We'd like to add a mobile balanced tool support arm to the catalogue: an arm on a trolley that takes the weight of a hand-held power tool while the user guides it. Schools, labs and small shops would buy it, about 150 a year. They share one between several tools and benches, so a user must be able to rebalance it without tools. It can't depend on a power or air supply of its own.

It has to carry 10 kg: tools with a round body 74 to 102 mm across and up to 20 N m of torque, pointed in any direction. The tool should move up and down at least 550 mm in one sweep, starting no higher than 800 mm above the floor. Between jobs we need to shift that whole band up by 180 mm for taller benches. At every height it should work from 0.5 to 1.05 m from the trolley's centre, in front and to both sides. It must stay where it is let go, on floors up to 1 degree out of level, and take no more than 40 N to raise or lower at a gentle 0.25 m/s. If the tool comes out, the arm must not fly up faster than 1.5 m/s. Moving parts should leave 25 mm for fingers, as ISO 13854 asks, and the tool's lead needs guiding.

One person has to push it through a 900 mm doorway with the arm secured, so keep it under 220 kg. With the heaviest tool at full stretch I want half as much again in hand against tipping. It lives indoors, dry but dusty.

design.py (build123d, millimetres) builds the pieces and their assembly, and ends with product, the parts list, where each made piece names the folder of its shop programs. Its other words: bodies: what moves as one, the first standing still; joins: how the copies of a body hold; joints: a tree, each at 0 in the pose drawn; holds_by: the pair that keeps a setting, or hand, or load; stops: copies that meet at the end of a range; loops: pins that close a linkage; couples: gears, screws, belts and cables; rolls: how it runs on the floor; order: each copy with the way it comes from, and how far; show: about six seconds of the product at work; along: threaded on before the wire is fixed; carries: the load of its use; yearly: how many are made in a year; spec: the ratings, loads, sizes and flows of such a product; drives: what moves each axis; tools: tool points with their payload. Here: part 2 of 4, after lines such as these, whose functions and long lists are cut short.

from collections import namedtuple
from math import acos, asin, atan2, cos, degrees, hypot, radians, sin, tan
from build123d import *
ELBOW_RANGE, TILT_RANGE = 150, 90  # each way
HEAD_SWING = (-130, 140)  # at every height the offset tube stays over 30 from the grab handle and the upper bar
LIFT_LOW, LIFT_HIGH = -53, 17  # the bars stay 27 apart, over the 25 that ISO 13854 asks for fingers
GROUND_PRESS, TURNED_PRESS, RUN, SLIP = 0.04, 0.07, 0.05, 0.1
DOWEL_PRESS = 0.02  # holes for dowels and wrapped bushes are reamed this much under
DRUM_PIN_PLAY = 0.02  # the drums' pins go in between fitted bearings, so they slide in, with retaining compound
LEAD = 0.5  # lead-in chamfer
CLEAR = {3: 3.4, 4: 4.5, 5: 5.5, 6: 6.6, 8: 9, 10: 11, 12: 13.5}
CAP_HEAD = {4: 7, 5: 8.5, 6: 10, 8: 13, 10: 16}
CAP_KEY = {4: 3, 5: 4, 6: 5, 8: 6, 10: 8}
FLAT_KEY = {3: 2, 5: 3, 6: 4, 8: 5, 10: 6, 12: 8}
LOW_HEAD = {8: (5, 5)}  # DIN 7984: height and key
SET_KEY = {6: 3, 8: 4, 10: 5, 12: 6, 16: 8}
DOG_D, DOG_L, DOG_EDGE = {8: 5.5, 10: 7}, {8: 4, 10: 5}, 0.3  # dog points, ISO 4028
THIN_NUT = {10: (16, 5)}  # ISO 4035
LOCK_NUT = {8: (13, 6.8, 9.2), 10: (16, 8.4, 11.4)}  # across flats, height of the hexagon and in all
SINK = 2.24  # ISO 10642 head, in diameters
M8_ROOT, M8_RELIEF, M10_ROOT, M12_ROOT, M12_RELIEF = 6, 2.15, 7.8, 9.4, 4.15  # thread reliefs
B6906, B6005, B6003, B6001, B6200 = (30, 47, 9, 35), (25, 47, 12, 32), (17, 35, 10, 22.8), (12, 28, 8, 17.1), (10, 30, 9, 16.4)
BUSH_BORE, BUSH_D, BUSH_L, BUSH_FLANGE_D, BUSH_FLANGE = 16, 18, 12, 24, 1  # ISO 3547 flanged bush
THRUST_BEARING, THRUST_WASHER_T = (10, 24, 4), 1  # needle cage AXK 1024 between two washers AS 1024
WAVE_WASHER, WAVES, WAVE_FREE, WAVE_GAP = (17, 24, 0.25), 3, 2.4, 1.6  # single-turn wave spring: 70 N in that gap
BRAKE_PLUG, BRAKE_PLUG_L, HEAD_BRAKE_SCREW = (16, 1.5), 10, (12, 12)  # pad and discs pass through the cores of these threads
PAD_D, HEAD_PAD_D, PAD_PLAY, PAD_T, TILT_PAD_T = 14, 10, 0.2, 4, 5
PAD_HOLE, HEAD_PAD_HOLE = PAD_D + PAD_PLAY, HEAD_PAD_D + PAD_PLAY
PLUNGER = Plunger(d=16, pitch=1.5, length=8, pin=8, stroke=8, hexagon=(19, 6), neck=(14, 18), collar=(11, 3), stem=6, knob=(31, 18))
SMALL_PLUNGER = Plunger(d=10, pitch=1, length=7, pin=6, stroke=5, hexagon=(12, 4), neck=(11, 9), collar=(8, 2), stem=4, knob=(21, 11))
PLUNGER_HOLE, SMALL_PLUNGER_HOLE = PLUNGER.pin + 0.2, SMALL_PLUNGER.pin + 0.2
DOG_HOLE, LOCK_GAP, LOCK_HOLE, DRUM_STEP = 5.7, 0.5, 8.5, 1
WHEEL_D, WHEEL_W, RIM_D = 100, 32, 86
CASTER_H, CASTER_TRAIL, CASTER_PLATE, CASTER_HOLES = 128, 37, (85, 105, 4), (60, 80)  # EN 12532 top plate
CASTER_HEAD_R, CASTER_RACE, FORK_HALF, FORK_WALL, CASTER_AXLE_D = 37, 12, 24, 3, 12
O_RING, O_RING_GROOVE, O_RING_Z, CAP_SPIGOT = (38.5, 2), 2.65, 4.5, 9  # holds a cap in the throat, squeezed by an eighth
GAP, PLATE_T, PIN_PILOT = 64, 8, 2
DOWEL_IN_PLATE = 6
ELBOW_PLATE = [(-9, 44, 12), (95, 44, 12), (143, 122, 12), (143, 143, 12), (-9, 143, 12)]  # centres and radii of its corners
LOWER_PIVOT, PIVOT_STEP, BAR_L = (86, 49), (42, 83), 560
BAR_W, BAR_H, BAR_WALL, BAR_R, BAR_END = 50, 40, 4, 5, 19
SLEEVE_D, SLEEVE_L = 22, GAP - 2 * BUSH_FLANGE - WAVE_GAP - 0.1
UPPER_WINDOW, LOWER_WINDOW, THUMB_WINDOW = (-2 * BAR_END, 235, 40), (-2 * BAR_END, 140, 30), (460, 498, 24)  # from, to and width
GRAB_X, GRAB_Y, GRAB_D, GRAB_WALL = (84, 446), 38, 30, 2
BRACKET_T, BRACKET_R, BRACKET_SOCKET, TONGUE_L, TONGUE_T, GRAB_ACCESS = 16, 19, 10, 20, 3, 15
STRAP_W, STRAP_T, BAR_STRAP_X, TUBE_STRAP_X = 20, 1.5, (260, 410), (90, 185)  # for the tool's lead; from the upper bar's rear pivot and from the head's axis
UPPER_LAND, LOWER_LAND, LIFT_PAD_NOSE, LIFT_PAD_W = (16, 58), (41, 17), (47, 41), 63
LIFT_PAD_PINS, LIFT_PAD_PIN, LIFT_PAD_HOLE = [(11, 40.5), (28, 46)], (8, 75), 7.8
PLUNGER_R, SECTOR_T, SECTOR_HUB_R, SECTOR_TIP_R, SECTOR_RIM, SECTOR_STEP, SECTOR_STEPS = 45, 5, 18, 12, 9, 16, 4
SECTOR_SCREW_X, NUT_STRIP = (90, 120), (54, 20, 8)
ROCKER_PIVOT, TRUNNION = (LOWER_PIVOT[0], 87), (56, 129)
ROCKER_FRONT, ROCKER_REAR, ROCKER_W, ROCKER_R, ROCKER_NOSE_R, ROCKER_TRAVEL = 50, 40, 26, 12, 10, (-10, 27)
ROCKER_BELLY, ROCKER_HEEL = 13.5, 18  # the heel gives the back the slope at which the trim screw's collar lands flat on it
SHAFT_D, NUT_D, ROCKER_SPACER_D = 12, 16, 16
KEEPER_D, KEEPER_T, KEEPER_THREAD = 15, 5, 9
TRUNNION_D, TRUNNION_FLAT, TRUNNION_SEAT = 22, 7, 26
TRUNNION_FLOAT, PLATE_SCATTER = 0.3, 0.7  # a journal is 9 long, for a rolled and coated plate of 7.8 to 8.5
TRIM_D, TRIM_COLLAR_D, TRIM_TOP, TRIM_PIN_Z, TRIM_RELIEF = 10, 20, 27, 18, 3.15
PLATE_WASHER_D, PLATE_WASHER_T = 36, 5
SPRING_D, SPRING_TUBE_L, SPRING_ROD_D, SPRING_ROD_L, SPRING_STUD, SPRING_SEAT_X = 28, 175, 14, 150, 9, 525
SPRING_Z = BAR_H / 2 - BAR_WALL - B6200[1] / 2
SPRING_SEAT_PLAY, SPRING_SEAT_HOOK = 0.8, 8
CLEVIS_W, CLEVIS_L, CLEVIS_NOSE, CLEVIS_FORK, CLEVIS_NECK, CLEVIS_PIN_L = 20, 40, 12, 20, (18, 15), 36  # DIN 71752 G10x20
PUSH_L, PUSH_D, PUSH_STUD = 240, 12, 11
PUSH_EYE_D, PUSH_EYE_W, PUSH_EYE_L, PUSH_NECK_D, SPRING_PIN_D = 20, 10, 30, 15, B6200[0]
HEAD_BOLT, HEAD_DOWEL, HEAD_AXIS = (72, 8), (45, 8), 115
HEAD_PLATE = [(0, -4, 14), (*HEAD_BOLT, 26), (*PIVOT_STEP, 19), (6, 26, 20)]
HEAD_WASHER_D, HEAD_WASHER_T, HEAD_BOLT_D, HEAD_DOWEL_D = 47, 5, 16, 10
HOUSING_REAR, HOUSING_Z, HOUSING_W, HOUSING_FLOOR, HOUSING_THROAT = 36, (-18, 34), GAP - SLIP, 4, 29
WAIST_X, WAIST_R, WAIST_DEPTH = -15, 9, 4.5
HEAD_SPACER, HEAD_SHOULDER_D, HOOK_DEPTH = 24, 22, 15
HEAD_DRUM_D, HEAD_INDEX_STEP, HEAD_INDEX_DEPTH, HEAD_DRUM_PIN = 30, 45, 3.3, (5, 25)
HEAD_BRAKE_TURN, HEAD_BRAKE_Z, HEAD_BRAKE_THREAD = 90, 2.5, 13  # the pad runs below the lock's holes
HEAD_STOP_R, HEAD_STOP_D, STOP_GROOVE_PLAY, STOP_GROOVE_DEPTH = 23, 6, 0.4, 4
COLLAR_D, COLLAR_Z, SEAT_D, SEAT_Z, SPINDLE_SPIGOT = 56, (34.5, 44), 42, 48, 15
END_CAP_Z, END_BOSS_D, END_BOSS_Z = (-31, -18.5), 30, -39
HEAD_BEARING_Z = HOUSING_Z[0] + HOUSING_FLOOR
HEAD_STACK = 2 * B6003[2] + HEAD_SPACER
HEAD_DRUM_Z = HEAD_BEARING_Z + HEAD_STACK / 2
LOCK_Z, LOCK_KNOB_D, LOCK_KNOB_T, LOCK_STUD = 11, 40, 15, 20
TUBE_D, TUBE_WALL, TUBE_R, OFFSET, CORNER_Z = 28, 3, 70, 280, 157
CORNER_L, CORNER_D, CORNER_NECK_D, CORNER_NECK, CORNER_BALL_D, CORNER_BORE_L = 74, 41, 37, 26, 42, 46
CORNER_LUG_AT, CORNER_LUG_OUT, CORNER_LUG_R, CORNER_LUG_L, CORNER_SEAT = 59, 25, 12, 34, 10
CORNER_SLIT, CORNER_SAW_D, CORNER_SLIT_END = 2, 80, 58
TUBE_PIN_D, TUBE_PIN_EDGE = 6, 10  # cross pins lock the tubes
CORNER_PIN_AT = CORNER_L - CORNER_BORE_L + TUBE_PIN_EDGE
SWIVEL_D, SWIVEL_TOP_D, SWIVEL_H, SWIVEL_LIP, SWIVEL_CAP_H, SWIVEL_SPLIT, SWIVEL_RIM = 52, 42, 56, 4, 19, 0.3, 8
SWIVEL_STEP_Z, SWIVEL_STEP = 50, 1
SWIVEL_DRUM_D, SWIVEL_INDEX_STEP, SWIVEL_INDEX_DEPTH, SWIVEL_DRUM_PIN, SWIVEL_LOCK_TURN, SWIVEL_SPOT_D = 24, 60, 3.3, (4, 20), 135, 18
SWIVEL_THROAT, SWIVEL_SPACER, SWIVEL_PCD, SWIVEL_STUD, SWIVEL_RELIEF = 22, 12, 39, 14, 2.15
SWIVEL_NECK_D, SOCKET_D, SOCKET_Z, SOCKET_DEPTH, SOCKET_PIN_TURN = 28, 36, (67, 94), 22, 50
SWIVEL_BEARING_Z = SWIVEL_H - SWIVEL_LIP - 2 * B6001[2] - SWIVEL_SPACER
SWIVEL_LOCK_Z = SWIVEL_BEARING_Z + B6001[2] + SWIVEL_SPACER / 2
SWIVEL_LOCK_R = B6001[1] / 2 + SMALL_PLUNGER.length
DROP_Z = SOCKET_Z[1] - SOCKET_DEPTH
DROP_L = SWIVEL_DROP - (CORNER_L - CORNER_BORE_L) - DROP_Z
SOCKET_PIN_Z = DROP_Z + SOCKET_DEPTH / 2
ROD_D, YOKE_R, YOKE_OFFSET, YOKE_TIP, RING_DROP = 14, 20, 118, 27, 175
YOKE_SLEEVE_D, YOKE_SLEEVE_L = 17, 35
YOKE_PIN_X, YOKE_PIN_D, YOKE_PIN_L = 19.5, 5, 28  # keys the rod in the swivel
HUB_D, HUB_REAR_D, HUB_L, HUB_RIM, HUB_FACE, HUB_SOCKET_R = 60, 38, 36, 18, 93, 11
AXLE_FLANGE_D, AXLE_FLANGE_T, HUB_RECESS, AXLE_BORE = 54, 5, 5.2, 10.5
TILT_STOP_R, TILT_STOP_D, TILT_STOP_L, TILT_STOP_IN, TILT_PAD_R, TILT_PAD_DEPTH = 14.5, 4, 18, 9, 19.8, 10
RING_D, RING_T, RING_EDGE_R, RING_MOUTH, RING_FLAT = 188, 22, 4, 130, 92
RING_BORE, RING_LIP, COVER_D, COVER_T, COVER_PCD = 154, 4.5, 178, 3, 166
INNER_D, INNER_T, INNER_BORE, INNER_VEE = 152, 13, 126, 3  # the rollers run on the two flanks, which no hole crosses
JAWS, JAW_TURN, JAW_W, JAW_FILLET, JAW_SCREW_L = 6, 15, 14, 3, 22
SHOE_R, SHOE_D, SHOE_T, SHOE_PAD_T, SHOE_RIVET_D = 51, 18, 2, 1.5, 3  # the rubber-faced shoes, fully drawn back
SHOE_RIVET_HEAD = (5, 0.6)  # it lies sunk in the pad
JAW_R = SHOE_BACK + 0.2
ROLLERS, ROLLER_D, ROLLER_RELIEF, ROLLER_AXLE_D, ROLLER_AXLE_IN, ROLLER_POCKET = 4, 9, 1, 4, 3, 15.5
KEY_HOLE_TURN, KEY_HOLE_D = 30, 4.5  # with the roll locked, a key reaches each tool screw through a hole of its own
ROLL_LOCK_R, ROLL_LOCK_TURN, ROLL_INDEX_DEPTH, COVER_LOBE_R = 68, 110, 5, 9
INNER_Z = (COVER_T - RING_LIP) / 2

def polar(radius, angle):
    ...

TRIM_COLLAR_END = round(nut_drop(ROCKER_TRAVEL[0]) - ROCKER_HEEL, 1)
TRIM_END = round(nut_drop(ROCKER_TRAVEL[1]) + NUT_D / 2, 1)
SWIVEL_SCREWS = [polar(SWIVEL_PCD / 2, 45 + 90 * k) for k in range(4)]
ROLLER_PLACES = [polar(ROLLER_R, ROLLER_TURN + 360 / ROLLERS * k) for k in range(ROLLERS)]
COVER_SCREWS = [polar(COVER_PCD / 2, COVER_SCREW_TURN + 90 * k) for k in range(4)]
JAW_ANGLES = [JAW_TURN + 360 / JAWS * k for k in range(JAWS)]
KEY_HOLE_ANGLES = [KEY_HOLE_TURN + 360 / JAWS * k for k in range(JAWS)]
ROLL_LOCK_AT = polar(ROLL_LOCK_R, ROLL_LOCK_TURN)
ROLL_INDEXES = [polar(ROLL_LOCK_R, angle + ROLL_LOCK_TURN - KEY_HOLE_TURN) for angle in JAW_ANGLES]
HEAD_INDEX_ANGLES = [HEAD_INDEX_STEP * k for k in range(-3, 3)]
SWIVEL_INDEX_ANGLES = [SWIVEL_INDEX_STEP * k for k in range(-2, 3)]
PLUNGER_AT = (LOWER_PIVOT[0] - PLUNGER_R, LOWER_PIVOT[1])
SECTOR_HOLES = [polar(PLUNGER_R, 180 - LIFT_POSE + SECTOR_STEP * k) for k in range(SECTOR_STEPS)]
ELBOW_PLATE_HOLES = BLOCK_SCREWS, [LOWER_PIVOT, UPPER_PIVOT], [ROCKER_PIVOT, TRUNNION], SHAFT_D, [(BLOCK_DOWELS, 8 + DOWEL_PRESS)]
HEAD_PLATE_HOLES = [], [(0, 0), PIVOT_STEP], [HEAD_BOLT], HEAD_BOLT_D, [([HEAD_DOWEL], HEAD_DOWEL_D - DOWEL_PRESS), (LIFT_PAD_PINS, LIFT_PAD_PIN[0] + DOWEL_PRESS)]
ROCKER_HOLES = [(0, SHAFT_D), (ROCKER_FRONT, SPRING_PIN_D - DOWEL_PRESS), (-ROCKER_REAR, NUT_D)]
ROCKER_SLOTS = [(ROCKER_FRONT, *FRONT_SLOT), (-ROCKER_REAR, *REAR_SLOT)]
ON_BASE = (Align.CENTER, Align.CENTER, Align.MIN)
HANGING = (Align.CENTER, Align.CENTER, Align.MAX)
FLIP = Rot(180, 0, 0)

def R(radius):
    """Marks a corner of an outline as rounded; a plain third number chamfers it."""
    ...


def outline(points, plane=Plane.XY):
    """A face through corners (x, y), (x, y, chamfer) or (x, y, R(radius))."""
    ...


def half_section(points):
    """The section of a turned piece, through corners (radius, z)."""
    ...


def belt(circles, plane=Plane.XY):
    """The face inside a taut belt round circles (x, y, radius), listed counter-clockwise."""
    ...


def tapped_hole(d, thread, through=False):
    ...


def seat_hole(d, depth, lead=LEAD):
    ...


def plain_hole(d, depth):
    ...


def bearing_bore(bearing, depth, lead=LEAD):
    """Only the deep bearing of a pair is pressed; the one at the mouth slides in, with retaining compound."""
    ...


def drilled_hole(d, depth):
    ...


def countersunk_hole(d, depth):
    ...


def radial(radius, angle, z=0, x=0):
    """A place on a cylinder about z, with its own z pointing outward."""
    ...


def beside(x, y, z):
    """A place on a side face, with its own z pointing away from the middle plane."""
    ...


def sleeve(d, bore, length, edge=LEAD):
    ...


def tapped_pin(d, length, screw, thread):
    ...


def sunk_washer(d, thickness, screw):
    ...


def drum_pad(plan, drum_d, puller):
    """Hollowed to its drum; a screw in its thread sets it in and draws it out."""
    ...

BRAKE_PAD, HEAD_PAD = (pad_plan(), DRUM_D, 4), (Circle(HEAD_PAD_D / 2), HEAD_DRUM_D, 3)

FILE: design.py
def side_plate(corners, screws, pivots, shafts, shaft_d, dowels):
    """The inner face lies at z = 0, with pilots for the pivot pins and blind holes for dowels."""
    with BuildPart() as part:
        extrude(belt(corners), amount=PLATE_T, dir=(0, 0, 1))
        with Locations(*[Pos(x, y, PLATE_T) for x, y in screws + pivots]):
            countersunk_hole(8, PLATE_T)
        with Locations(*[Pos(x, y, 0) * FLIP for x, y in pivots]):
            seat_hole(BUSH_BORE, PIN_PILOT, 0.3)
        with Locations(*[Pos(x, y, 0) * FLIP for x, y in shafts]):
            seat_hole(shaft_d, PLATE_T)
        for places, d in dowels:
            with Locations(*[Pos(x, y, 0) * FLIP for x, y in places]):
                seat_hole(d, DOWEL_IN_PLATE)
    return part.part


def mirrored(piece):
    with BuildPart() as part:
        add(piece)
        mirror(about=Plane.XY, mode=Mode.REPLACE)
    return part.part


def make_right_elbow_plate():
    return side_plate(ELBOW_PLATE, *ELBOW_PLATE_HOLES)


def make_left_elbow_plate():
    with BuildPart() as part:
        add(mirrored(make_right_elbow_plate()))
        with Locations(PLUNGER_AT):  # M16x1.5 for the lift lock
            plain_hole(PLUNGER.d, PLATE_T)
    return part.part


def make_right_head_plate():
    return side_plate(HEAD_PLATE, *HEAD_PLATE_HOLES)


def make_left_head_plate():
    return mirrored(make_right_head_plate())


def make_plate_washer():
    return sunk_washer(PLATE_WASHER_D, PLATE_WASHER_T, 6)


# Forearm


def bar_tube():
    with BuildPart() as part:
        with BuildSketch(Plane.YZ.offset(-BAR_END)):
            RectangleRounded(BAR_W, BAR_H, BAR_R)
            RectangleRounded(BAR_W - 2 * BAR_WALL, BAR_H - 2 * BAR_WALL, BAR_R - BAR_WALL, mode=Mode.SUBTRACT)
        extrude(amount=BAR_L + 2 * BAR_END)
        with Locations(*[beside(x, BAR_W / 2, 0) for x in (0, BAR_L)]):
            seat_hole(SLEEVE_D, BAR_W)
    return part.part


def window(start, end, width):
    half = width / 2
    return outline([(x, y, R(9)) for x, y in ((start, -half), (end, -half), (end, half), (start, half))])


def make_upper_bar():
    with BuildPart() as part:
        add(bar_tube())
        for opening in (UPPER_WINDOW, THUMB_WINDOW):  # the gas spring is unscrewed through the small one and tilted out through the long one
            extrude(window(*opening), amount=BAR_H, dir=(0, 0, -1), mode=Mode.SUBTRACT)
        with Locations(*[beside(x, BAR_W / 2, 0) for x in GRAB_X]):  # the handle's screws go in from the far side
            plain_hole(CLEAR[8], BAR_W)
            plain_hole(GRAB_ACCESS, 2 * BAR_WALL)
    return part.part


def make_lower_bar():
    with BuildPart() as part:
        add(bar_tube())
        extrude(window(*LOWER_WINDOW), amount=BAR_H, dir=(0, 0, 1), mode=Mode.SUBTRACT)  # takes the rocker's nose when the arm is up
        with Locations(*[beside(x, BAR_W / 2, 0) for x in SECTOR_SCREW_X]):
            plain_hole(CLEAR[8], BAR_WALL)
    return part.part


def lift_pad_outline():
    """The upper bar lands flat on its back at the top of the lift, the lower bar on its flank at the foot."""
    lands = [Pos(*PIVOT_STEP) * Rot(0, 0, LIFT_HIGH) * Pos(-x, -BAR_H / 2) for x in UPPER_LAND] + [Rot(0, 0, LIFT_LOW) * Pos(-x, BAR_H / 2) for x in LOWER_LAND]
    return outline([*[(land.position.X, land.position.Y, R(1)) for land in lands], (*LIFT_PAD_NOSE, R(2))])


def make_lift_pad():  # 90 Shore A
    with BuildPart() as part:
        extrude(lift_pad_outline(), amount=LIFT_PAD_W / 2, both=True)
        with Locations(*LIFT_PAD_PINS):
            Hole(LIFT_PAD_HOLE / 2)
    return part.part


def sector_outline():
    hub = (0, 0, SECTOR_HUB_R)
    with BuildSketch() as view:
        add(belt([hub, (SECTOR_SCREW_X[1], 0, SECTOR_TIP_R)]))
        add(belt([hub, *[(x, y, SECTOR_RIM) for x, y in SECTOR_HOLES]]))
        with Locations(polar(ROCKER_PIVOT[1] - LOWER_PIVOT[1], 90 - LIFT_LOW)):  # clears the rocker's spacer at the foot of the lift
            Circle(ROCKER_SPACER_D / 2 + 1.5, mode=Mode.SUBTRACT)
    return view.sketch


SECTOR_CUT_HOLES = [(0, 0, SLEEVE_D + 3 * SLIP), *[(x, 0, CLEAR[8]) for x in SECTOR_SCREW_X]]


def make_lock_sector():  # sits on the lower bar's sleeve
    with BuildPart() as part:
        extrude(sector_outline(), amount=SECTOR_T, dir=(0, 0, 1))
        for x, y, d in SECTOR_CUT_HOLES + [(x, y, PLUNGER_HOLE) for x, y in SECTOR_HOLES]:
            with Locations((x, y)):
                Hole(d / 2)
    return part.part


STRIP_X = sum(SECTOR_SCREW_X) / 2


def make_nut_strip():  # takes the sector's screws inside the bar
    length, width, thickness = NUT_STRIP
    with BuildPart() as part:
        with BuildSketch():
            RectangleRounded(length, width, 3)
        extrude(amount=thickness)
        with Locations(*[(x - STRIP_X, 0, thickness) for x in SECTOR_SCREW_X]):
            tapped_hole(8, thickness, through=True)
    return part.part


def make_pivot_sleeve():
    return sleeve(SLEEVE_D + TURNED_PRESS, BUSH_D - DOWEL_PRESS, SLEEVE_L)


def make_pivot_pin():
    return tapped_pin(BUSH_BORE - RUN, GAP + 2 * PIN_PILOT, 8, 17)


def bracket_outline():
    """The foot lies on the bar's side, and the tongue hooks over its back."""
    half = BAR_H / 2
    with BuildSketch() as view:
        add(belt([(GRAB_Y, 0, BRACKET_R), (0, TONGUE_T / 2, half + TONGUE_T / 2)]))
        add(outline([(-TONGUE_L, 0), (0, 0), (0, half + TONGUE_T), (-TONGUE_L, half + TONGUE_T, R(2))]))
        add(outline([(-BAR_W, -BAR_H), (0, -BAR_H), (0, half, R(BAR_R - 0.5)), (-BAR_W, half)]), mode=Mode.SUBTRACT)
    return view.sketch


def make_grab_bracket():
    with BuildPart() as part:
        extrude(bracket_outline(), amount=BRACKET_T / 2, both=True)
        with Locations((GRAB_Y, 0, BRACKET_T / 2)):
            seat_hole(GRAB_D + 2 * SLIP, BRACKET_SOCKET)
        with Locations(radial(0, 180)):
            tapped_hole(8, 14)
    return part.part


def make_rear_grab_bracket():
    return mirrored(make_grab_bracket())


def tube(d, wall, length):
    with BuildPart() as part:
        with BuildSketch():
            Circle(d / 2)
            Circle(d / 2 - wall, mode=Mode.SUBTRACT)
        extrude(amount=length)
    return part.part


GRAB_L = GRAB_X[1] - GRAB_X[0] - BRACKET_T + 2 * BRACKET_SOCKET - 1


def make_grab_tube():
    return tube(GRAB_D, GRAB_WALL, GRAB_L)


# Balancing


def rocker_outline():
    return belt([(ROCKER_FRONT, 0, ROCKER_NOSE_R), (-ROCKER_REAR, ROCKER_HEEL / 2, ROCKER_HEEL / 2), (-ROCKER_REAR, 0, ROCKER_R), (0, 0, ROCKER_BELLY)])


def make_rocker():
    with BuildPart() as part:
        extrude(rocker_outline(), amount=ROCKER_W / 2, both=True)
        for x, d in ROCKER_HOLES:
            with Locations((x, 0, ROCKER_W / 2)):
                seat_hole(d, ROCKER_W)
        with BuildSketch(Plane.XZ):
            for x, length, width in ROCKER_SLOTS:
                with Locations((x, 0)):
                    SlotOverall(length, width)
        extrude(amount=2 * ROCKER_HEEL, both=True, mode=Mode.SUBTRACT)
    return part.part


TIE_L = GAP + 2 * PLATE_T - 1  # rocker shaft and head bolt end inside the thinnest plates, so that their washers clamp


def make_rocker_shaft():
    return tapped_pin(SHAFT_D - RUN, TIE_L, 6, 13)


ROCKER_SPACER_L = (GAP - ROCKER_W) / 2 - 0.2


def make_rocker_spacer():
    return sleeve(ROCKER_SPACER_D, SHAFT_D + 2 * SLIP, ROCKER_SPACER_L)


TRUNNION_BODY, TRUNNION_HALF = GAP / 2 - TRUNNION_FLOAT, GAP / 2 + PLATE_T + PLATE_SCATTER
KNOB_Z = TRUNNION_FLAT + THRUST_BEARING[2]


def make_trunnion():
    journal, body = (SHAFT_D - RUN) / 2, TRUNNION_BODY
    with BuildPart() as part:
        revolve(half_section([(0, -TRUNNION_HALF), (journal, -TRUNNION_HALF, LEAD), (journal, -body), (TRUNNION_D / 2, -body, LEAD),
                              (TRUNNION_D / 2, body, LEAD), (journal, body), (journal, TRUNNION_HALF, LEAD), (0, TRUNNION_HALF)]), Axis.Z)
        with Locations(radial(TRUNNION_FLAT, 0), radial(TRUNNION_FLAT, 180)):
            Box(TRUNNION_SEAT, TRUNNION_D, TRUNNION_D, align=ON_BASE, mode=Mode.SUBTRACT)
        with Locations(radial(TRUNNION_FLAT, 0)):
            seat_hole(TRIM_D, TRUNNION_D)
        with Locations(Pos(0, 0, TRUNNION_HALF), Pos(0, 0, -TRUNNION_HALF) * FLIP):
            tapped_hole(6, 13)
    return part.part


def make_trim_screw():
    journal, thread, collar, under = (TRIM_D - RUN) / 2, TRIM_D / 2, TRIM_COLLAR_D / 2, -KNOB_Z - 0.1
    relief = -TRIM_COLLAR_END - TRIM_RELIEF
    with BuildPart() as part:
        revolve(half_section([(0, -TRIM_END), (thread, -TRIM_END, 1), (thread, relief), (M10_ROOT / 2, relief), (M10_ROOT / 2, -TRIM_COLLAR_END),
                              (collar, -TRIM_COLLAR_END), (collar, under), (journal, under), (journal, TRIM_TOP, LEAD), (0, TRIM_TOP)]), Axis.Z)
        with Locations(Pos(0, 0, -TRIM_END) * FLIP):
            tapped_hole(5, KEEPER_THREAD)
        with Locations(radial(TRIM_D / 2, 90, TRIM_PIN_Z)):
            plain_hole(3 - DOWEL_PRESS, TRIM_D)
    return part.part


def make_trim_nut():
    with BuildPart() as part:
        revolve(half_section([(0, -ROCKER_W / 2), ((NUT_D - RUN) / 2, -ROCKER_W / 2, LEAD), ((NUT_D - RUN) / 2, ROCKER_W / 2, LEAD), (0, ROCKER_W / 2)]), Axis.Z)
        with Locations(radial(NUT_D / 2, 0)):
            tapped_hole(TRIM_D, NUT_D, through=True)
    return part.part


def make_keeper():
    return sunk_washer(KEEPER_D, KEEPER_T, 5)


PUSH_ROD_L = PUSH_L - 2 * PUSH_EYE_L


def make_push_rod():
    half, root = PUSH_ROD_L / 2, M8_ROOT / 2
    end = [(PUSH_D / 2, half, 0.3), (root, half), (root, half + M8_RELIEF), (4, half + M8_RELIEF), (4, half + PUSH_STUD, 0.8), (0, half + PUSH_STUD)]
    with BuildPart() as part:
        revolve(half_section([(p[0], -p[1], *p[2:]) for p in end[::-1]] + end), Axis.Z)
    return part.part


SPRING_SEAT_W, SPRING_SEAT_H = BAR_W - 2 * BAR_WALL - SPRING_SEAT_PLAY, BAR_H - 2 * BAR_WALL - SPRING_SEAT_PLAY
SPRING_SEAT_BORE = SLEEVE_D + 2 * SLIP


def spring_seat_outline():
    rear, half = SPRING_SEAT_X - BAR_L, SPRING_SEAT_H / 2
    return outline([(rear, -half, 1), (SPRING_SEAT_HOOK, -half), (SPRING_SEAT_HOOK, half), (rear, half, 1)])


def make_spring_seat():  # the upper bar's front sleeve is pressed through it, and takes the gas spring's thrust
    with BuildPart() as part:
        extrude(spring_seat_outline(), amount=SPRING_SEAT_W / 2, both=True)
        Hole(SPRING_SEAT_BORE / 2)
        with Locations(Pos(0, SPRING_Z, 0) * radial(BAR_L - SPRING_SEAT_X, 180)):
            tapped_hole(10, SPRING_STUD + 3)
    return part.part


# Head


def housing_plan():
    half = HOUSING_W / 2
    with BuildSketch() as plan:
        add(outline([(HOUSING_REAR - HEAD_AXIS, -half, R(3)), (half, -half, R(half)), (half, half, R(half)), (HOUSING_REAR - HEAD_AXIS, half, R(3))]))
        with Locations(*[(WAIST_X, side * (half + WAIST_R - WAIST_DEPTH)) for side in (-1, 1)]):
            Circle(WAIST_R, mode=Mode.SUBTRACT)
    return plan.sketch


def stop_groove(radius, pin, swing, middle=0):
    """An arc groove whose ends a pin meets after that swing each way."""
    half = swing - degrees(STOP_GROOVE_PLAY / 2 / radius)
    with BuildSketch() as groove:
        SlotArc(Edge.make_three_point_arc(*(polar(radius, middle + half * k) for k in (-1, 0, 1))), pin + STOP_GROOVE_PLAY)
    return groove.sketch


def head_groove():
    low, high = HEAD_SWING
    return stop_groove(HEAD_STOP_R, HEAD_STOP_D, (high - low) / 2, (high + low) / 2)


def hook_slot():
    """An open slot that hooks on the dowel in a head plate."""
    with BuildSketch() as slot:
        with Locations((HOUSING_REAR - HEAD_AXIS, HEAD_DOWEL[1])):
            SlotCenterToCenter(2 * (HEAD_DOWEL[0] - HOUSING_REAR) + 1, HEAD_DOWEL_D + SLIP)
    return slot.sketch


def make_head_housing():
    low, high = HOUSING_Z
    with BuildPart() as part:
        extrude(housing_plan().moved(Pos(0, 0, low)), amount=high - low, dir=(0, 0, 1))
        with Locations((0, 0, high)):
            bearing_bore(B6003, high - HEAD_BEARING_Z)
            plain_hole(HOUSING_THROAT, high - low)
        extrude(head_groove().moved(Pos(0, 0, high)), amount=STOP_GROOVE_DEPTH, dir=(0, 0, -1), mode=Mode.SUBTRACT)
        with Locations(beside(HEAD_BOLT[0] - HEAD_AXIS, -HOUSING_W / 2, HEAD_BOLT[1])):
            seat_hole(HEAD_BOLT_D, HOUSING_W)
        for side in (-1, 1):
            extrude(Plane.XZ.offset(side * HOUSING_W / 2) * hook_slot(), amount=-side * HOOK_DEPTH, mode=Mode.SUBTRACT)
        with Locations(radial(HOUSING_W / 2, 0, LOCK_Z)):
            tapped_hole(8, HOUSING_W / 2, through=True)
        with Locations(radial(HOUSING_W / 2, HEAD_BRAKE_TURN, HEAD_BRAKE_Z)):  # the drag brake
            tapped_hole(HEAD_BRAKE_SCREW[0], HEAD_BRAKE_THREAD)
    return part.part


def make_head_bolt():
    with BuildPart() as part:
        revolve(half_section([(0, 0), ((HEAD_BOLT_D - RUN) / 2, 0, LEAD), ((HEAD_BOLT_D - RUN) / 2, TIE_L, LEAD), (0, TIE_L)]), Axis.Z)
        with Locations((0, 0, TIE_L)):
            tapped_hole(6, 14)
        with Locations(FLIP):
            tapped_hole(8, 18)
    return part.part


def make_head_washer():
    return sunk_washer(HEAD_WASHER_D, HEAD_WASHER_T, 6)


def index_drum(d, bearing, length, z, angles, hole, depth, pin):
    """The spacer between two inner rings, with the holes of an index lock; its cross pin goes in through the hole at 0 degrees."""
    bore, hub, half = bearing[0] / 2 + SLIP, int(bearing[3]) / 2, length / 2
    side = [(bore, half, 0.3), (hub, half), (hub, half - DRUM_STEP), (d / 2, half - DRUM_STEP, 0.3)]
    with BuildPart() as part:
        revolve(half_section(side + [(p[0], -p[1], *p[2:]) for p in side[::-1]]), Axis.Z)
        with Locations(*[radial(d / 2, angle, z) for angle in angles]):
            drilled_hole(hole, depth)
        with Locations(radial(d / 2, 0, z)):
            plain_hole(pin + SLIP, d)
    return part.part


def lock_spacer(d, bore, length, holes):
    """The spacer between two outer rings, with holes (diameter, angle, height) for lock and brake."""
    with BuildPart() as part:
        add(sleeve(d - SLIP, bore, length))
        for hole, angle, z in holes:
            with Locations(radial(d / 2, angle, z)):
                plain_hole(hole, d / 4)
    return part.part


HEAD_SPACER_Z = HEAD_BEARING_Z + B6003[2]
HEAD_DRUM = HEAD_DRUM_D, B6003, HEAD_SPACER, LOCK_Z - HEAD_DRUM_Z, HEAD_INDEX_ANGLES, DOG_HOLE, HEAD_INDEX_DEPTH, HEAD_DRUM_PIN[0]
HEAD_SPACER_HOLES = [(LOCK_HOLE, 0, LOCK_Z - HEAD_SPACER_Z), (HEAD_PAD_HOLE, HEAD_BRAKE_TURN, HEAD_BRAKE_Z - HEAD_SPACER_Z)]


def make_head_inner_spacer():  # also the drum of the drag brake
    return index_drum(*HEAD_DRUM)


def make_head_outer_spacer():
    return lock_spacer(B6003[1], HEAD_DRUM_D + 1, HEAD_SPACER, HEAD_SPACER_HOLES)


def make_head_pad():
    return drum_pad(*HEAD_PAD)


HEAD_STOP_IN, END_SCREW_THREAD = 6.5, 11.5


def make_head_spindle():
    end, shoulder, spigot = HEAD_BEARING_Z + 0.5, HEAD_BEARING_Z + HEAD_STACK, TUBE_D / 2 - TUBE_WALL - 0.15
    with BuildPart() as part:
        revolve(half_section([(0, end), (B6003[0] / 2, end, 1), (B6003[0] / 2, shoulder), (HEAD_SHOULDER_D / 2, shoulder), (HEAD_SHOULDER_D / 2, COLLAR_Z[0]),
                              (COLLAR_D / 2, COLLAR_Z[0], LEAD), (COLLAR_D / 2, COLLAR_Z[1], 1), (SEAT_D / 2, COLLAR_Z[1]), (SEAT_D / 2, SEAT_Z, 1), (spigot, SEAT_Z),
                              (spigot, SEAT_Z + SPINDLE_SPIGOT, 1), (0, SEAT_Z + SPINDLE_SPIGOT)]), Axis.Z)
        with Locations(Pos(0, 0, end) * FLIP):
            tapped_hole(8, END_SCREW_THREAD)
        with Locations(radial(B6003[0] / 2, 0, LOCK_Z)):
            plain_hole(HEAD_DRUM_PIN[0] + DRUM_PIN_PLAY, B6003[0])
        with Locations(Pos(HEAD_STOP_R, 0, COLLAR_Z[0]) * FLIP):
            drilled_hole(HEAD_STOP_D - DOWEL_PRESS, HEAD_STOP_IN)
    return part.part


END_SCREW_Z = END_BOSS_Z + 10


def make_head_end_cap():
    with BuildPart() as part:
        revolve(half_section([(0, END_BOSS_Z), (END_BOSS_D / 2, END_BOSS_Z, 1), (END_BOSS_D / 2, END_CAP_Z[0]), (COLLAR_D / 2, END_CAP_Z[0], 2), (COLLAR_D / 2, END_CAP_Z[1], LEAD),
                              (HEAD_SHOULDER_D / 2, END_CAP_Z[1]), (HEAD_SHOULDER_D / 2, HEAD_BEARING_Z, LEAD), (0, HEAD_BEARING_Z)]), Axis.Z)
        with Locations(Pos(0, 0, END_BOSS_Z) * FLIP):
            plain_hole(15, END_SCREW_Z - END_BOSS_Z)
            plain_hole(CLEAR[8], HEAD_BEARING_Z - END_BOSS_Z)
    return part.part


OFFSET_RISE, OFFSET_RUN = CORNER_Z - SEAT_Z, OFFSET - CORNER_L + CORNER_BORE_L
OFFSET_PIN = Pos(OFFSET_RUN - TUBE_PIN_EDGE, 0, OFFSET_RISE + TUBE_D / 2)


def make_offset_tube():
    with BuildPart() as part:
        with BuildLine(Plane.XZ) as path:
            FilletPolyline((0, 0), (0, OFFSET_RISE), (OFFSET_RUN, OFFSET_RISE), radius=TUBE_R)
        with BuildSketch():
            Circle(TUBE_D / 2)
            Circle(TUBE_D / 2 - TUBE_WALL, mode=Mode.SUBTRACT)
        sweep(path=path.wire())
        with Locations(OFFSET_PIN):
            plain_hole(TUBE_PIN_D + SLIP, TUBE_D)
    return part.part


# Each leg of the corner clamp has its z toward the mouth, its y toward the lug and its x along the pinch screw
CORNER_LEGS = [Plane((0, 0, 0), x_dir=(0, 0, 1), z_dir=(-1, 0, 0)).location * Rot(0, 0, 180), Plane((0, 0, 0), x_dir=(-1, 0, 0), z_dir=(0, 0, -1)).location]


def corner_leg():
    with BuildPart() as part:
        revolve(half_section([(0, 0), (CORNER_NECK_D / 2, 0), (CORNER_NECK_D / 2, CORNER_NECK - 4), (CORNER_D / 2, CORNER_NECK), (CORNER_D / 2, CORNER_L, R(2)), (0, CORNER_L)]), Axis.Z)
        tip, low, high = CORNER_LUG_OUT + CORNER_LUG_R, CORNER_LUG_AT - CORNER_LUG_R, CORNER_LUG_AT + CORNER_LUG_R
        extrude(outline([(0, low), (tip, low, R(CORNER_LUG_R)), (tip, high, R(CORNER_LUG_R)), (0, high)], Plane.YZ), amount=CORNER_LUG_L / 2, both=True)
        fillet([edge for edge in part.edges(Select.NEW) if edge.center().Y < CORNER_LUG_OUT], 0.8)
    return part.part


def corner_body():
    """The corner clamp as cast, without its bores."""
    with BuildPart() as part:
        Sphere(CORNER_BALL_D / 2, rotation=(90, 0, 0))
        for leg in CORNER_LEGS:
            add(corner_leg().moved(leg))
        fillet(part.edges().filter_by(GeomType.ELLIPSE), 2)
        with Locations((0, 5 - CORNER_BALL_D / 2, 0)):
            Sphere(8, rotation=(90, 0, 0))
    return part.part


CORNER_SAW_Y = TUBE_D / 2 - 5 + CORNER_SAW_D / 2

def make_corner_clamp():
    with BuildPart() as part:
        add(corner_body())
        for leg in CORNER_LEGS:
            with Locations(leg * Pos(0, 0, CORNER_L)):
                seat_hole(TUBE_D + SLIP, CORNER_BORE_L)
            with Locations(leg * Pos(0, CORNER_LUG_OUT, CORNER_LUG_AT) * Rot(0, -90, 0)):
                tapped_hole(8, CORNER_LUG_L, through=True)
                Cylinder(CLEAR[8] / 2, CORNER_LUG_L, align=ON_BASE, mode=Mode.SUBTRACT)
                with Locations((0, 0, CORNER_SEAT)):
                    Cylinder(7, CORNER_LUG_L, align=ON_BASE, mode=Mode.SUBTRACT)
            with Locations(leg * radial(CORNER_D / 2, 180, CORNER_PIN_AT)):
                seat_hole(TUBE_PIN_D - DOWEL_PRESS, CORNER_D)
            with BuildSketch(Plane(leg * Plane.YZ.location)):
                with Locations((CORNER_SAW_Y, CORNER_SLIT_END + CORNER_L / 2)):
                    SlotCenterToCenter(CORNER_L, CORNER_SAW_D, rotation=90)
            extrude(amount=CORNER_SLIT / 2, both=True, mode=Mode.SUBTRACT)
    return part.part


# Swivel, yoke and ring


DROP_PINS = [radial(TUBE_D / 2, SOCKET_PIN_TURN, SOCKET_PIN_Z - DROP_Z), radial(TUBE_D / 2, 0, DROP_L - TUBE_PIN_EDGE)]


def make_drop_tube():
    with BuildPart() as part:
        add(tube(TUBE_D, TUBE_WALL, DROP_L))
        with Locations(*DROP_PINS):
            plain_hole(TUBE_PIN_D + SLIP, TUBE_D)
    return part.part


SWIVEL_JOURNAL_END = SWIVEL_BEARING_Z + 0.5
SPINDLE_DRUM_PIN = radial(B6001[0] / 2, SWIVEL_LOCK_TURN - SOCKET_PIN_TURN, SWIVEL_LOCK_Z)


def make_swivel_spindle():
    end, shoulder, root = SWIVEL_JOURNAL_END, SWIVEL_H - SWIVEL_LIP, M10_ROOT / 2
    with BuildPart() as part:
        revolve(half_section([(0, end - SWIVEL_STUD), (5, end - SWIVEL_STUD, 1), (5, end - SWIVEL_RELIEF), (root, end - SWIVEL_RELIEF), (root, end), (B6001[0] / 2, end, LEAD), (B6001[0] / 2, shoulder),
                              (8.5, shoulder), (8.5, SWIVEL_H + 0.5), (SWIVEL_NECK_D / 2, SWIVEL_H + 0.5, LEAD), (SWIVEL_NECK_D / 2, SOCKET_Z[0]), (SOCKET_D / 2, SOCKET_Z[0], 1),
                              (SOCKET_D / 2, SOCKET_Z[1], 1), (0, SOCKET_Z[1])]), Axis.Z)
        with Locations((0, 0, SOCKET_Z[1])):
            seat_hole(TUBE_D + SLIP, SOCKET_DEPTH)
        with Locations(radial(SOCKET_D / 2, 0, SOCKET_PIN_Z)):
            plain_hole(TUBE_PIN_D - DOWEL_PRESS, SOCKET_D)
        with Locations(SPINDLE_DRUM_PIN):
            plain_hole(SWIVEL_DRUM_PIN[0] + DRUM_PIN_PLAY, B6001[0])
    return part.part


SWIVEL_DRUM = SWIVEL_DRUM_D, B6001, SWIVEL_SPACER, 0, SWIVEL_INDEX_ANGLES, SMALL_PLUNGER_HOLE, SWIVEL_INDEX_DEPTH, SWIVEL_DRUM_PIN[0]
SWIVEL_LOCK_SEAT = radial(SWIVEL_LOCK_R, SWIVEL_LOCK_TURN, SWIVEL_LOCK_Z)


def make_swivel_spacer():
    return index_drum(*SWIVEL_DRUM)


def make_swivel_outer_spacer():
    return lock_spacer(B6001[1], SWIVEL_DRUM_D + 0.5, SWIVEL_SPACER, [(LOCK_HOLE, 0, SWIVEL_SPACER / 2)])


YOKE_PIN_HOLE = YOKE_PIN_D + SLIP, YOKE_PIN_L / 2


def make_swivel_body():
    top = SWIVEL_TOP_D / 2
    with BuildPart() as part:
        revolve(half_section([(SWIVEL_THROAT / 2, SWIVEL_SPLIT), (SWIVEL_D / 2, SWIVEL_SPLIT, LEAD), (SWIVEL_D / 2, SWIVEL_RIM), (top + SWIVEL_STEP, SWIVEL_STEP_Z), (top, SWIVEL_STEP_Z),
                              (top, SWIVEL_H, 2), (SWIVEL_THROAT / 2, SWIVEL_H)]), Axis.Z)
        with Locations(Pos(0, 0, SWIVEL_SPLIT) * FLIP):
            bearing_bore(B6001, SWIVEL_H - SWIVEL_LIP - SWIVEL_SPLIT)
        with Locations(SWIVEL_LOCK_SEAT):  # M10x1 in a spot face
            plain_hole(SMALL_PLUNGER.d, SWIVEL_LOCK_R)
            Cylinder(SWIVEL_SPOT_D / 2, SWIVEL_D / 2, align=ON_BASE, mode=Mode.SUBTRACT)
        Cylinder(ROD_D / 2, 2 * SWIVEL_D, rotation=(0, 90, 0), mode=Mode.SUBTRACT)
        with Locations(*[Pos(x, y, SWIVEL_SPLIT) * FLIP for x, y in SWIVEL_SCREWS]):
            tapped_hole(4, 12)
        with Locations(Pos(YOKE_PIN_X, 0, SWIVEL_SPLIT) * FLIP):
            drilled_hole(*YOKE_PIN_HOLE)
    return part.part


SWIVEL_SCREW_Z = -11


def make_swivel_cap():
    with BuildPart() as part:
        revolve(half_section([(0, -SWIVEL_CAP_H), (SWIVEL_D / 2, -SWIVEL_CAP_H, 1.5), (SWIVEL_D / 2, -SWIVEL_SPLIT, LEAD), (0, -SWIVEL_SPLIT)]), Axis.Z)
        Cylinder(ROD_D / 2, 2 * SWIVEL_D, rotation=(0, 90, 0), mode=Mode.SUBTRACT)
        with Locations(*[Pos(x, y, -SWIVEL_CAP_H) * FLIP for x, y in SWIVEL_SCREWS]):
            plain_hole(8, SWIVEL_CAP_H + SWIVEL_SCREW_Z)
            plain_hole(CLEAR[4], SWIVEL_CAP_H)
        with Locations((YOKE_PIN_X, 0, -SWIVEL_SPLIT)):
            drilled_hole(*YOKE_PIN_HOLE)
    return part.part


YOKE_LEG = RING_DROP - HUB_SOCKET_R


def make_yoke():
    with BuildPart() as part:
        with BuildLine(Plane.XZ) as path:
            FilletPolyline((YOKE_TIP, 0), (-YOKE_OFFSET, 0), (-YOKE_OFFSET, -YOKE_LEG), radius=YOKE_R)
        with BuildSketch(Plane.YZ.offset(YOKE_TIP)):
            Circle(ROD_D / 2)
        sweep(path=path.wire())
        chamfer(part.faces().filter_by(GeomType.PLANE).edges(), LEAD)
        with Locations((YOKE_PIN_X, 0, ROD_D / 2)):
            plain_hole(YOKE_PIN_D - DOWEL_PRESS, ROD_D)
    return part.part


def make_yoke_sleeve():
    return sleeve(YOKE_SLEEVE_D, ROD_D + SLIP, YOKE_SLEEVE_L, 0.3)


HUB_SOCKET_Z, FLANGE_FACE_Z = HUB_FACE - YOKE_OFFSET, HUB_FACE - RING_FLAT - AXLE_FLANGE_T


def make_tilt_hub():
    bore, recess = (BUSH_D - DOWEL_PRESS) / 2, AXLE_FLANGE_D / 2 + 0.5
    with BuildPart() as part:
        revolve(half_section([(bore, -HUB_L, LEAD), (HUB_REAR_D / 2, -HUB_L), (HUB_D / 2, -HUB_RIM), (HUB_D / 2, 0, 1), (recess, 0), (recess, -HUB_RECESS), (bore, -HUB_RECESS, LEAD)]), Axis.Z)
        extrude(stop_groove(TILT_STOP_R, TILT_STOP_D, TILT_RANGE).moved(Pos(0, 0, -HUB_RECESS)), amount=STOP_GROOVE_DEPTH, dir=(0, 0, -1), mode=Mode.SUBTRACT)
        with Locations(radial(HUB_D / 2, 0, HUB_SOCKET_Z)):
            plain_hole(YOKE_SLEEVE_D + 2 * SLIP, HUB_D / 2 - HUB_SOCKET_R)
        with Locations((-TILT_PAD_R, 0, -HUB_RECESS)):  # the drag brake, set from behind
            plain_hole(PAD_HOLE, TILT_PAD_DEPTH)
            tapped_hole(8, HUB_L, through=True)
    return part.part


def make_tilt_pad():
    with BuildPart() as part:
        revolve(half_section([(0, -TILT_PAD_T), (PAD_D / 2, -TILT_PAD_T, LEAD), (PAD_D / 2, 0), (0, 0)]), Axis.Z)
    return part.part


AXLE_L = HUB_FACE + HUB_L + BUSH_FLANGE - RING_FLAT


def make_tilt_axle():
    journal = (BUSH_BORE - RUN) / 2
    with BuildPart() as part:
        revolve(half_section([(AXLE_BORE / 2, -AXLE_L), (journal, -AXLE_L, 0.3), (journal, -AXLE_FLANGE_T), (AXLE_FLANGE_D / 2, -AXLE_FLANGE_T), (AXLE_FLANGE_D / 2, 0, LEAD), (AXLE_BORE / 2, 0)]), Axis.Z)
        with Locations((TILT_STOP_R, 0, 0)):
            plain_hole(TILT_STOP_D + DOWEL_PRESS, AXLE_FLANGE_T)
    return part.part


RING_FLOOR, COVER_SEAT = RING_T / 2 - RING_LIP, COVER_T - RING_T / 2


def make_outer_ring():
    face = RING_T / 2
    with BuildPart() as part:
        revolve(half_section([(RING_MOUTH / 2, face, 1), (RING_D / 2, face, R(RING_EDGE_R)), (RING_D / 2, -face, R(RING_EDGE_R)), (COVER_D / 2, -face), (COVER_D / 2, COVER_SEAT),
                              (RING_BORE / 2, COVER_SEAT, LEAD), (RING_BORE / 2, RING_FLOOR), (RING_MOUTH / 2, RING_FLOOR)]), Axis.Z)
        with Locations(*[Pos(x, y, COVER_SEAT) * FLIP for x, y in ROLLER_PLACES]):
            plain_hole(ROLLER_POCKET, RING_FLOOR - COVER_SEAT)
            plain_hole(ROLLER_AXLE_D - DOWEL_PRESS, RING_FLOOR - COVER_SEAT + ROLLER_AXLE_IN)
        with Locations(*[Pos(x, y, COVER_SEAT) * FLIP for x, y in COVER_SCREWS]):
            tapped_hole(3, 9)
        with Locations(radial(RING_FLAT, 180)):  # the tilt axle's seat
            Box(2 * RING_T, RING_D / 2, RING_T, align=ON_BASE, mode=Mode.SUBTRACT)
            tapped_hole(10, RING_FLAT - RING_BORE / 2 + 1, through=True)
        with Locations(Pos(0, TILT_STOP_R, 0) * radial(RING_FLAT, 180)):
            plain_hole(TILT_STOP_D - DOWEL_PRESS, TILT_STOP_IN)
        with Locations(*[radial(RING_D / 2, angle, INNER_Z) for angle in KEY_HOLE_ANGLES]):
            plain_hole(KEY_HOLE_D, (RING_D - RING_BORE) / 2 + 1)
    return part.part


def make_ring_cover():
    with BuildPart() as part:
        with BuildSketch():
            Circle(COVER_D / 2 - 0.2)
            Circle(RING_MOUTH / 2, mode=Mode.SUBTRACT)
            with Locations(ROLL_LOCK_AT):
                Circle(COVER_LOBE_R)
        extrude(amount=COVER_T)
        with Locations((*ROLL_LOCK_AT, COVER_T)):  # M10x1 for the roll lock
            plain_hole(SMALL_PLUNGER.d, COVER_T)
        with Locations(*[Pos(x, y, 0) * FLIP for x, y in COVER_SCREWS]):
            countersunk_hole(3, COVER_T)
        with Locations(*[Pos(x, y, COVER_T) for x, y in ROLLER_PLACES]):
            plain_hole(ROLLER_AXLE_D + SLIP, COVER_T)
    return part.part


def ring_opening():
    with BuildSketch() as opening:
        Circle(INNER_BORE / 2)
        with PolarLocations(JAW_R + JAW_W, JAWS, JAW_TURN):
            RectangleRounded(2 * JAW_W, JAW_W, 3, mode=Mode.SUBTRACT)
        fillet([v for v in opening.vertices() if hypot(v.X, v.Y) > INNER_BORE / 2 - 0.01 and abs((degrees(atan2(v.Y, v.X)) - JAW_TURN + 30) % 60 - 30) < 10], JAW_FILLET + 0.2)
    return opening.sketch


def make_inner_ring():
    with BuildPart() as part:
        revolve(half_section([(0, -INNER_T / 2), (INNER_D / 2, -INNER_T / 2, INNER_VEE), (INNER_D / 2, INNER_T / 2, INNER_VEE), (0, INNER_T / 2)]), Axis.Z)
        extrude(ring_opening(), amount=INNER_T, both=True, mode=Mode.SUBTRACT)
        with Locations(*[radial(INNER_D / 2, angle) for angle in JAW_ANGLES]):
            tapped_hole(6, JAW_SCREW_L, through=True)
        with Locations(*[Pos(x, y, -INNER_T / 2) * FLIP for x, y in ROLL_INDEXES]):  # in the side face
            drilled_hole(SMALL_PLUNGER_HOLE, ROLL_INDEX_DEPTH)
    return part.part


ROLLER_L, ROLLER_WAIST = RING_FLOOR - COVER_SEAT - 0.2, ROLLER_D / 2 - ROLLER_RELIEF
ROLLER_FLAT, ROLLER_FLANK = INNER_T / 2 - INNER_VEE - ROLLER_RELIEF, INNER_VEE + ROLLER_RELIEF - 0.2


def make_roller():  # its cones carry the flanks of the inner ring; its waist clears the crest with the tool screws
    bore, waist, half = (ROLLER_AXLE_D + SLIP) / 2, ROLLER_WAIST, ROLLER_L / 2
    side = [(waist, ROLLER_FLAT), (waist + ROLLER_FLANK, ROLLER_FLAT + ROLLER_FLANK), (waist + ROLLER_FLANK, half), (bore, half)]
    with BuildPart() as part:
        revolve(half_section(side + [(r, -z) for r, z in side[::-1]]), Axis.Z)
    return part.part


# Bought parts


def key_socket(across, top, depth):
    with BuildSketch(Plane.XY.offset(top)) as socket:
        RegularPolygon(across / 2, 6, major_radius=False)
    extrude(socket.sketch, amount=-depth, mode=Mode.SUBTRACT)


def cap_screw(d, length):
    with BuildPart() as part:
        revolve(half_section([(0, -length), (d / 2, -length, 0.6), (d / 2, 0), (CAP_HEAD[d] / 2, 0), (CAP_HEAD[d] / 2, d, d / 12), (0, d)]), Axis.Z)
        key_socket(CAP_KEY[d], d, 0.55 * d)
    return part.part


def low_cap_screw(d, length):
    high, key = LOW_HEAD[d]
    with BuildPart() as part:
        revolve(half_section([(0, -length), (d / 2, -length, 0.6), (d / 2, 0), (CAP_HEAD[d] / 2, 0), (CAP_HEAD[d] / 2, high, d / 12), (0, high)]), Axis.Z)
        key_socket(key, high, 0.75 * high)
    return part.part


def flat_screw(d, length):
    with BuildPart() as part:
        revolve(half_section([(0, -length), (d / 2, -length, d / 10), (d / 2, (1 - SINK) * d / 2), (SINK * d / 2, 0), (0, 0)]), Axis.Z)
        key_socket(FLAT_KEY[d], 0, 0.44 * d)
    return part.part


def button_screw(d, length):
    with BuildPart() as part:
        revolve(half_section([(0, -length), (d / 2, -length, 0.6), (d / 2, 0), (0.875 * d, 0), (0.875 * d, 0.55 * d, R(0.47 * d)), (0, 0.55 * d)]), Axis.Z)
        key_socket(FLAT_KEY[d], 0.55 * d, 0.33 * d)
    return part.part


def set_screw(d, length):
    with BuildPart() as part:
        revolve(half_section([(0, -length), (d / 2, -length, 0.6), (d / 2, 0), (0, 0)]), Axis.Z)
        key_socket(SET_KEY[d], 0, min(0.39 * length, 0.65 * d))
    return part.part


def dog_point(d, length):
    """Corners of a shank with a dog point, from the tip."""
    shoulder = DOG_L[d] - length
    return [(0, -length), (DOG_D[d] / 2, -length, DOG_EDGE), (DOG_D[d] / 2, shoulder), (d / 2, shoulder, 0.6), (d / 2, 0)]


def dog_screw(d, length):
    with BuildPart() as part:
        revolve(half_section([*dog_point(d, length), (0, 0)]), Axis.Z)
        key_socket(SET_KEY[d], 0, 5)
    return part.part


def tool_screw():  # its shoe swivels on the riveted end
    with BuildPart() as part:
        add(set_screw(6, JAW_SCREW_L))
        with Locations((0, 0, -JAW_SCREW_L)):
            Cylinder(SHOE_RIVET_D / 2, SHOE_T, align=HANGING)
        with Locations((0, 0, -JAW_SCREW_L - SHOE_T)):
            Cylinder(SHOE_RIVET_HEAD[0] / 2, SHOE_RIVET_HEAD[1], align=HANGING)
    return part.part


def thin_nut(d):
    across, height = THIN_NUT[d]
    with BuildPart() as part:
        with BuildSketch():
            RegularPolygon(across / 2, 6, major_radius=False)
        extrude(amount=height)
        Hole(d / 2)
    return part.part


def lock_nut(d):
    across, hexagon, height = LOCK_NUT[d]
    with BuildPart() as part:
        with BuildSketch():
            RegularPolygon(across / 2, 6, major_radius=False)
        extrude(amount=hexagon)
        with Locations((0, 0, hexagon)):
            Cone(0.47 * across, 0.4 * across, height - hexagon, align=ON_BASE)
        Hole(d / 2)
    return part.part


def washer(bore, d, thickness):
    return tube(d, (d - bore) / 2, thickness)


def wave_washer():
    """It is drawn a little higher than its gap, about its middle plane."""
    bore, d, thickness = WAVE_WASHER
    rise = (WAVE_GAP + 0.2 - thickness) / 2
    rims = [Edge.make_spline([Vector(*polar(across / 2, angle), rise * cos(radians(WAVES * angle)) - thickness / 2) for angle in range(0, 360, 10)], periodic=True) for across in (bore, d)]
    with BuildPart() as part:
        add(Solid.extrude(Face.make_surface_from_curves(*rims), (0, 0, thickness)))
    return part.part


def disc_springs(disc, fitted):  # the stack as it is pressed, in one piece
    bore, d, _ = disc
    return washer(bore, d, fitted)


def dowel(d, length):
    with BuildPart() as part:
        revolve(half_section([(0, 0), (d / 2, 0, d / 10), (d / 2, length, d / 10), (0, length)]), Axis.Z)
    return part.part


def inner_race(bearing):
    return washer(bearing[0], bearing[3], bearing[2])


def outer_race(bearing):
    with BuildPart() as part:
        bore, rim, width = (bearing[3] + RUN) / 2, bearing[1] / 2, bearing[2]
        side = [(bore, 0.3), (bore + 2, 0.3), (bore + 2, 0), (rim, 0, 0.3)]  # the seals lie back from the faces
        revolve(half_section(side + [(p[0], width - p[1], *p[2:]) for p in side[::-1]]), Axis.Z)
    return part.part


def flanged_bush():
    with BuildPart() as part:
        revolve(half_section([(BUSH_BORE / 2, BUSH_FLANGE, 0.3), (BUSH_FLANGE_D / 2, BUSH_FLANGE), (BUSH_FLANGE_D / 2, 0), (BUSH_D / 2, 0),
                              (BUSH_D / 2, BUSH_FLANGE - BUSH_L, 0.4), (BUSH_BORE / 2, BUSH_FLANGE - BUSH_L)]), Axis.Z)
    return part.part


def o_ring():
    with BuildPart() as part:
        Torus(sum(O_RING) / 2, O_RING[1] / 2)
    return part.part


def tube_insert():
    with BuildPart() as part:
        with BuildSketch(Plane.YZ):
            RectangleRounded(BAR_W, BAR_H, BAR_R)
        extrude(amount=2.5)
        with BuildSketch(Plane.YZ):
            RectangleRounded(BAR_W - 2 * BAR_WALL, BAR_H - 2 * BAR_WALL, 2)
            RectangleRounded(BAR_W - 2 * BAR_WALL - 4, BAR_H - 2 * BAR_WALL - 4, 1, mode=Mode.SUBTRACT)
        extrude(amount=-7)
    return part.part


def bar_strap():  # drawn closed on the bare bar
    with BuildPart() as part:
        with BuildSketch(Plane.YZ):
            RectangleRounded(BAR_W + 2 * STRAP_T, BAR_H + 2 * STRAP_T, BAR_R + STRAP_T)
            RectangleRounded(BAR_W, BAR_H, BAR_R, mode=Mode.SUBTRACT)
        extrude(amount=STRAP_W / 2, both=True)
    return part.part


def star_grip(d, hub, low, high):
    with BuildPart() as part:
        with BuildSketch(Plane.XY.offset(low)) as star:
            Circle(d / 2)
            with PolarLocations(0.56 * d, 5):
                Circle(0.2 * d, mode=Mode.SUBTRACT)
            fillet([v for v in star.vertices() if hypot(v.X, v.Y) > d / 2 - 0.01], 0.07 * d)
        extrude(amount=high - low)
        chamfer(part.faces().filter_by(Axis.Z).edges(), 1.5)
        Cylinder(hub / 2, low, align=ON_BASE)
    return part.part


def trim_knob():
    with BuildPart() as part:
        add(star_grip(50, 22, 15, 33))
        with Locations(FLIP):
            plain_hole(TRIM_D, TRIM_TOP - KNOB_Z + 2)
        with Locations(radial(11, 90, TRIM_PIN_Z - KNOB_Z)):
            plain_hole(3, 22)
    return part.part


def head_knob():
    with BuildPart() as part:
        add(star_grip(40, 18, 20, 35))
        Cylinder(4, 16, align=HANGING)
    return part.part


def lock_knob():
    with BuildPart() as part:
        revolve(half_section([*dog_point(8, LOCK_STUD), (LOCK_KNOB_D / 2, 0, 2), (LOCK_KNOB_D / 2, LOCK_KNOB_T, 1), (17, LOCK_KNOB_T),
                              (17, LOCK_KNOB_T - 2), (0, LOCK_KNOB_T - 2)]), Axis.Z)
        with PolarLocations(LOCK_KNOB_D / 2 + 0.4, 24):
            Cylinder(1.2, LOCK_KNOB_T, align=ON_BASE, mode=Mode.SUBTRACT)
    return part.part


def lock_knob_cap():
    with BuildPart() as part:
        revolve(half_section([(0, 0), (17, 0), (17, 2.5, 0.4), (9, 2.5), (8, 1.2), (6, 1.2), (5, 2.5), (0, 2.5)]), Axis.Z)
    return part.part


def plunger_body(size):  # its spring and rest notch are left out
    with BuildPart() as part:
        with BuildSketch():
            RegularPolygon(size.hexagon[0] / 2, 6, major_radius=False)
        extrude(amount=size.hexagon[1])
        Cylinder(size.d / 2, size.length, align=HANGING)
        Cylinder(size.neck[0] / 2, size.neck[1], align=ON_BASE)
        Hole((size.stem + SLIP) / 2)
        Cylinder((size.pin + RUN) / 2, size.length, align=HANGING, mode=Mode.SUBTRACT)
        Cylinder((size.collar[0] + SLIP) / 2, size.collar[1] + size.stroke, align=ON_BASE, mode=Mode.SUBTRACT)
    return part.part


def plunger_pin(size):
    pin, collar, stem, knob, high = size.pin / 2, size.collar[0] / 2, size.stem / 2, size.knob[0] / 2, size.knob[1]
    tip, neck, top = -size.length - size.stroke, size.neck[1], size.neck[1] + high
    with BuildPart() as part:
        revolve(half_section([(0, tip), (pin, tip, pin / 5), (pin, 0), (collar, 0), (collar, size.collar[1]), (stem, size.collar[1]), (stem, neck), (0.58 * knob, neck),
                              (0.58 * knob, top - high / 2, R(high / 6)), (knob, top - high / 3, R(high / 9)), (knob, top, R(high / 6)), (0, top)]), Axis.Z)
    return part.part


def push_eye():
    shank = PUSH_EYE_W / 2 - 0.5
    with BuildPart() as part:
        Cylinder(PUSH_EYE_D / 2, PUSH_EYE_W, rotation=(90, 0, 0))
        revolve(half_section([(0, 0), (shank, 0), (shank, 14), (PUSH_NECK_D / 2, 18), (PUSH_NECK_D / 2, PUSH_EYE_L), (0, PUSH_EYE_L)]), Axis.Z)
        Cylinder((SPRING_PIN_D + RUN) / 2, PUSH_EYE_W, rotation=(90, 0, 0), mode=Mode.SUBTRACT)
        with Locations((0, 0, PUSH_EYE_L)):
            plain_hole(8, PUSH_STUD + 1)
    return part.part


def clevis():
    neck_d, neck = CLEVIS_NECK
    with BuildPart() as part:
        extrude(outline([(-CLEVIS_W / 2, -CLEVIS_NOSE, 4), (CLEVIS_W / 2, -CLEVIS_NOSE, 4), (CLEVIS_W / 2, CLEVIS_L - neck), (-CLEVIS_W / 2, CLEVIS_L - neck)], Plane.XZ),
                amount=CLEVIS_W / 2, both=True)
        with Locations((0, 0, CLEVIS_FORK)):
            Cylinder(neck_d / 2, CLEVIS_L - CLEVIS_FORK, align=ON_BASE)
            Box(CLEVIS_W, PUSH_EYE_W + 2 * SLIP, CLEVIS_FORK + CLEVIS_NOSE, align=HANGING, mode=Mode.SUBTRACT)
        Cylinder((SPRING_PIN_D + RUN) / 2, CLEVIS_W, rotation=(90, 0, 0), mode=Mode.SUBTRACT)
        with Locations((0, 0, CLEVIS_L)):
            plain_hole(10, CLEVIS_L - CLEVIS_FORK)
    return part.part


def gas_spring(stud, d, length, rod_d=0):
    """The rod of a gas spring on its stud (diameter, length) or, with the rod's diameter, the tube."""
    bore, (across, long) = (rod_d + SLIP) / 2, stud
    side = [(d / 2, 0, R(3)), (d / 2, length, R(3)), (bore, length), (bore, 8), (0, 8)] if rod_d else [(d / 2, 0), (d / 2, length), (0, length)]
    with BuildPart() as part:
        revolve(half_section([(0, -long), (across / 2, -long, 0.6), (across / 2, 0), *side]), Axis.Z)
    return part.part


AXLE_Z = WHEEL_D / 2 - CASTER_H


def caster_plate():
    with BuildPart() as part:
        with BuildSketch():
            RectangleRounded(*CASTER_PLATE[:2], 10)
            with GridLocations(*CASTER_HOLES, 2, 2):
                Circle(CLEAR[8] / 2, mode=Mode.SUBTRACT)
        extrude(amount=-CASTER_PLATE[2])
        under = -CASTER_RACE - FORK_WALL - 0.2
        revolve(half_section([(0, -1), (CASTER_HEAD_R - 1, -1), (CASTER_HEAD_R - 1, -CASTER_RACE, R(3)), (10, -CASTER_RACE), (10, under), (22, under), (22, under - 5, R(3)), (0, under - 5)]), Axis.Z)
    return part.part


def fork_plan(inset):
    nose, half = CASTER_TRAIL + 12, FORK_HALF - inset
    with BuildSketch() as plan:
        add(belt([(0, 0, CASTER_HEAD_R - inset), (CASTER_TRAIL - 18, 0, half)]))
        Rectangle(nose + inset, 2 * half, align=(Align.MIN, Align.CENTER))
    return plan.sketch
